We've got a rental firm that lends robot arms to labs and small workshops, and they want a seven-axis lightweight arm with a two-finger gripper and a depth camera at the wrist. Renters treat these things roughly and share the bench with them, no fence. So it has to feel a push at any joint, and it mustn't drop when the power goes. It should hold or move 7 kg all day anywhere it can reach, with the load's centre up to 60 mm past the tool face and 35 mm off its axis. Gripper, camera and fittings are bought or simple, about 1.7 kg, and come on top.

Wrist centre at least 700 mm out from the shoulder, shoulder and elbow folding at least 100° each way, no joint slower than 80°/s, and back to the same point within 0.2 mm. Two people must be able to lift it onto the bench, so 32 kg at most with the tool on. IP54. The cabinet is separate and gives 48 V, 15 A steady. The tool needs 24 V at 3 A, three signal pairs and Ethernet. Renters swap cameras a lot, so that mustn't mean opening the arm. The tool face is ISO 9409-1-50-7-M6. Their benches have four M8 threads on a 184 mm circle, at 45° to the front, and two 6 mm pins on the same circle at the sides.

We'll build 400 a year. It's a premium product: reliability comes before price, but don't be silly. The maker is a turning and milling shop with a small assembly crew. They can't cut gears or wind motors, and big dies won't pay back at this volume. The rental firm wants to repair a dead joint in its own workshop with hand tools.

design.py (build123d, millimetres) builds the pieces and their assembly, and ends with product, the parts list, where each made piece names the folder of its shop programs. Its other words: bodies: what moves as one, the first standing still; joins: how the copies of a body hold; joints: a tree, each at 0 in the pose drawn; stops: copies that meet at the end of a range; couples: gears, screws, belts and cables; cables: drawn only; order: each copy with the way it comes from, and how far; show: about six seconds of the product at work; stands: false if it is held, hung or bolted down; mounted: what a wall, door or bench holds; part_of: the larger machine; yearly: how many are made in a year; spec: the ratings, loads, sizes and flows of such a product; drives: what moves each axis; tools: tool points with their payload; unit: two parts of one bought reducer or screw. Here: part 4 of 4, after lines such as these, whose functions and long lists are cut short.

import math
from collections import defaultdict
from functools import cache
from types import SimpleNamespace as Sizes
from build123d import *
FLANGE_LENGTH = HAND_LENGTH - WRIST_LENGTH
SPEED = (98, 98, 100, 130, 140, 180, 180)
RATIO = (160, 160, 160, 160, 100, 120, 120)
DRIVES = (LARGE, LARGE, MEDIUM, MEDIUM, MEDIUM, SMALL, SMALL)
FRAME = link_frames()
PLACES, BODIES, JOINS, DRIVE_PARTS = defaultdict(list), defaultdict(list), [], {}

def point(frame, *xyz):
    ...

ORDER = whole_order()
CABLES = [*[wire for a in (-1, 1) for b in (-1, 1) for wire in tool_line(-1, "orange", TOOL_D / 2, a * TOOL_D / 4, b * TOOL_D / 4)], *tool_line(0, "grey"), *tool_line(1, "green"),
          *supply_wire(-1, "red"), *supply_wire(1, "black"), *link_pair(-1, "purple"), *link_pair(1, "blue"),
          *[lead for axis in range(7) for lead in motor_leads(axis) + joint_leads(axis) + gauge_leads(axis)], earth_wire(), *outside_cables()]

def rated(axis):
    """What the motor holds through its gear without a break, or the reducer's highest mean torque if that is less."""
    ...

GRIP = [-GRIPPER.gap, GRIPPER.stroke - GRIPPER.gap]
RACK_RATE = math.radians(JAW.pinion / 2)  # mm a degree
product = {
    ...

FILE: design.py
    "stops": [{"joint": "grip", "at": GRIP[0], "between": ["Finger pad-1", "Finger pad-2"]}, {"joint": "grip", "at": GRIP[1], "between": ["Gripper jaw-1", "Gripper-1"]}],
    "couples": [{"follows": f"A{axis + 1} rotor", "drive": f"A{axis + 1}", "ratio": -RATIO[axis], "between": DRIVE_PARTS[axis].gear, "unit": True} for axis in range(7)]
    + [{"follows": "pinion", "drive": "grip", "ratio": 1 / RACK_RATE, "between": ["Gripper pinion-1", "Gripper jaw-1"], "unit": True},
       {"follows": "grip 2", "drive": "pinion", "ratio": RACK_RATE, "between": ["Gripper jaw-2", "Gripper pinion-1"], "unit": True}],
    "drives": [{"joint": f"A{axis + 1}", "by": DRIVE_PARTS[axis].motor, "rated": rated(axis), "peak": DRIVES[axis].peak, "speed": SPEED[axis], "brake": True} for axis in range(7)]
    + [{"joint": "grip", "by": ["Gripper-1", "Gripper jaw-1"], "rated": 80, "peak": 120, "speed": 210, "brake": True}],
    "tools": [{"on": "Media flange-1", "at": point(FRAME[7], 35, 0, FLANGE_LENGTH + 60), "payload_kg": 7}],
    # Rails: 48 V, 15 A (30 A for a second), through the drive socket, on 1.5 mm2 wires (red, black) and from board to board by J1 and J2, which bear 15 A and 30 A likewise.
    #   The cabinet fuses it, and the controller keeps the sum of the axes within it: A2 and A4 lift the full load at full speed on 14 A.
    #   The cabinet's brake chopper lies on the arm's side of its contactor and takes the braking energy; D8 on each board clamps spikes.
    #   Each board makes 3.3 V, 0.3 A from the rail for controller, encoders and sensor board.
    #   24 V, 3 A for the tool on four wires of 1 mm2 (orange), three twisted pairs (grey) and Ethernet (green): from the data sockets by three couplers each to the tool sockets, and by two cords to the gripper.
    #   In the couplers each pole is spliced onto two contacts: they bear 8 A of the 48 V for A6 and A7, and 6 A of the tool's 24 V.
    #   5 V, 0.5 A by USB for the camera, on the black cable under the straps.
    # Stop: two 48 V lines from the cabinet (blue pair, on J8 and J9), which no motor can feed, each through one contact of the pendant's button.
    #   A (0.1 A) feeds the boards' 12 V gate supplies, and B (0.9 A) the brake coils; a gate supply runs only while B is on too, and holds Q8 in its brake's lead closed.
    #   If either line opens, all bridges go off and springs close all brakes, whatever the controllers do.
    # On each axis: motor (at peak torque 10 A on A1 and A2, 8 A on A3 and A4, 13 A on A5, 5 A on A6 and A7) from the three half bridges by J3, 15 A (red, yellow, blue);
    #   brake, 0.13 A, by Q7 and Q8 through J4 (brown, white); motor encoder on J5 and output encoder on J6 (red, grey); gauges on the sensor board, and this on J7 (red, white).
    # The harness is loose fine-stranded wires, held once in each link, by a clip or by its couplers. A1 to A5 each twist 0.2 m or more of the single wires,
    #   and 0.29 to 0.39 m of the tool's torsion-rated lines, by 500 degrees a metre at most; A6 twists 0.13 m of these and A7 0.2 m, by 900.
    "cables": CABLES,
    "order": ORDER,
    "show": [{"move": {"grip": 30}, "seconds": 0.5}, {"move": {"grip": -3}, "seconds": 0.5},
             {"move": {"A2": -35, "A3": 22, "A4": -15, "A5": -15, "A6": 15}, "seconds": 1},
             {"move": {"A1": 70, "A2": -20, "A3": 30, "A4": -25, "A5": 45, "A6": -20, "A7": 100}, "seconds": 1.5}, {"move": {"grip": 40}, "seconds": 0.5},
             {"move": {"A1": -30, "A2": -40, "A3": -20, "A4": 10, "A5": -40, "A6": 10, "A7": -90}, "seconds": 1.5},
             {"move": {"A1": 0, "A2": 0, "A3": 0, "A4": 0, "A5": 0, "A6": 0, "A7": 0, "grip": 0}, "seconds": 1.5}],
    "stands": False, "mounted": ["Base-1", *[f"Foot bolt-{k + 1}" for k in range(4)]], "part_of": "work table",
    "spec": {"grams": 25600, "volts": 48, "ip": 54, "mates": [["Media flange-1", "PCD 50"], ["Base-1", "PCD 184"]]},
}
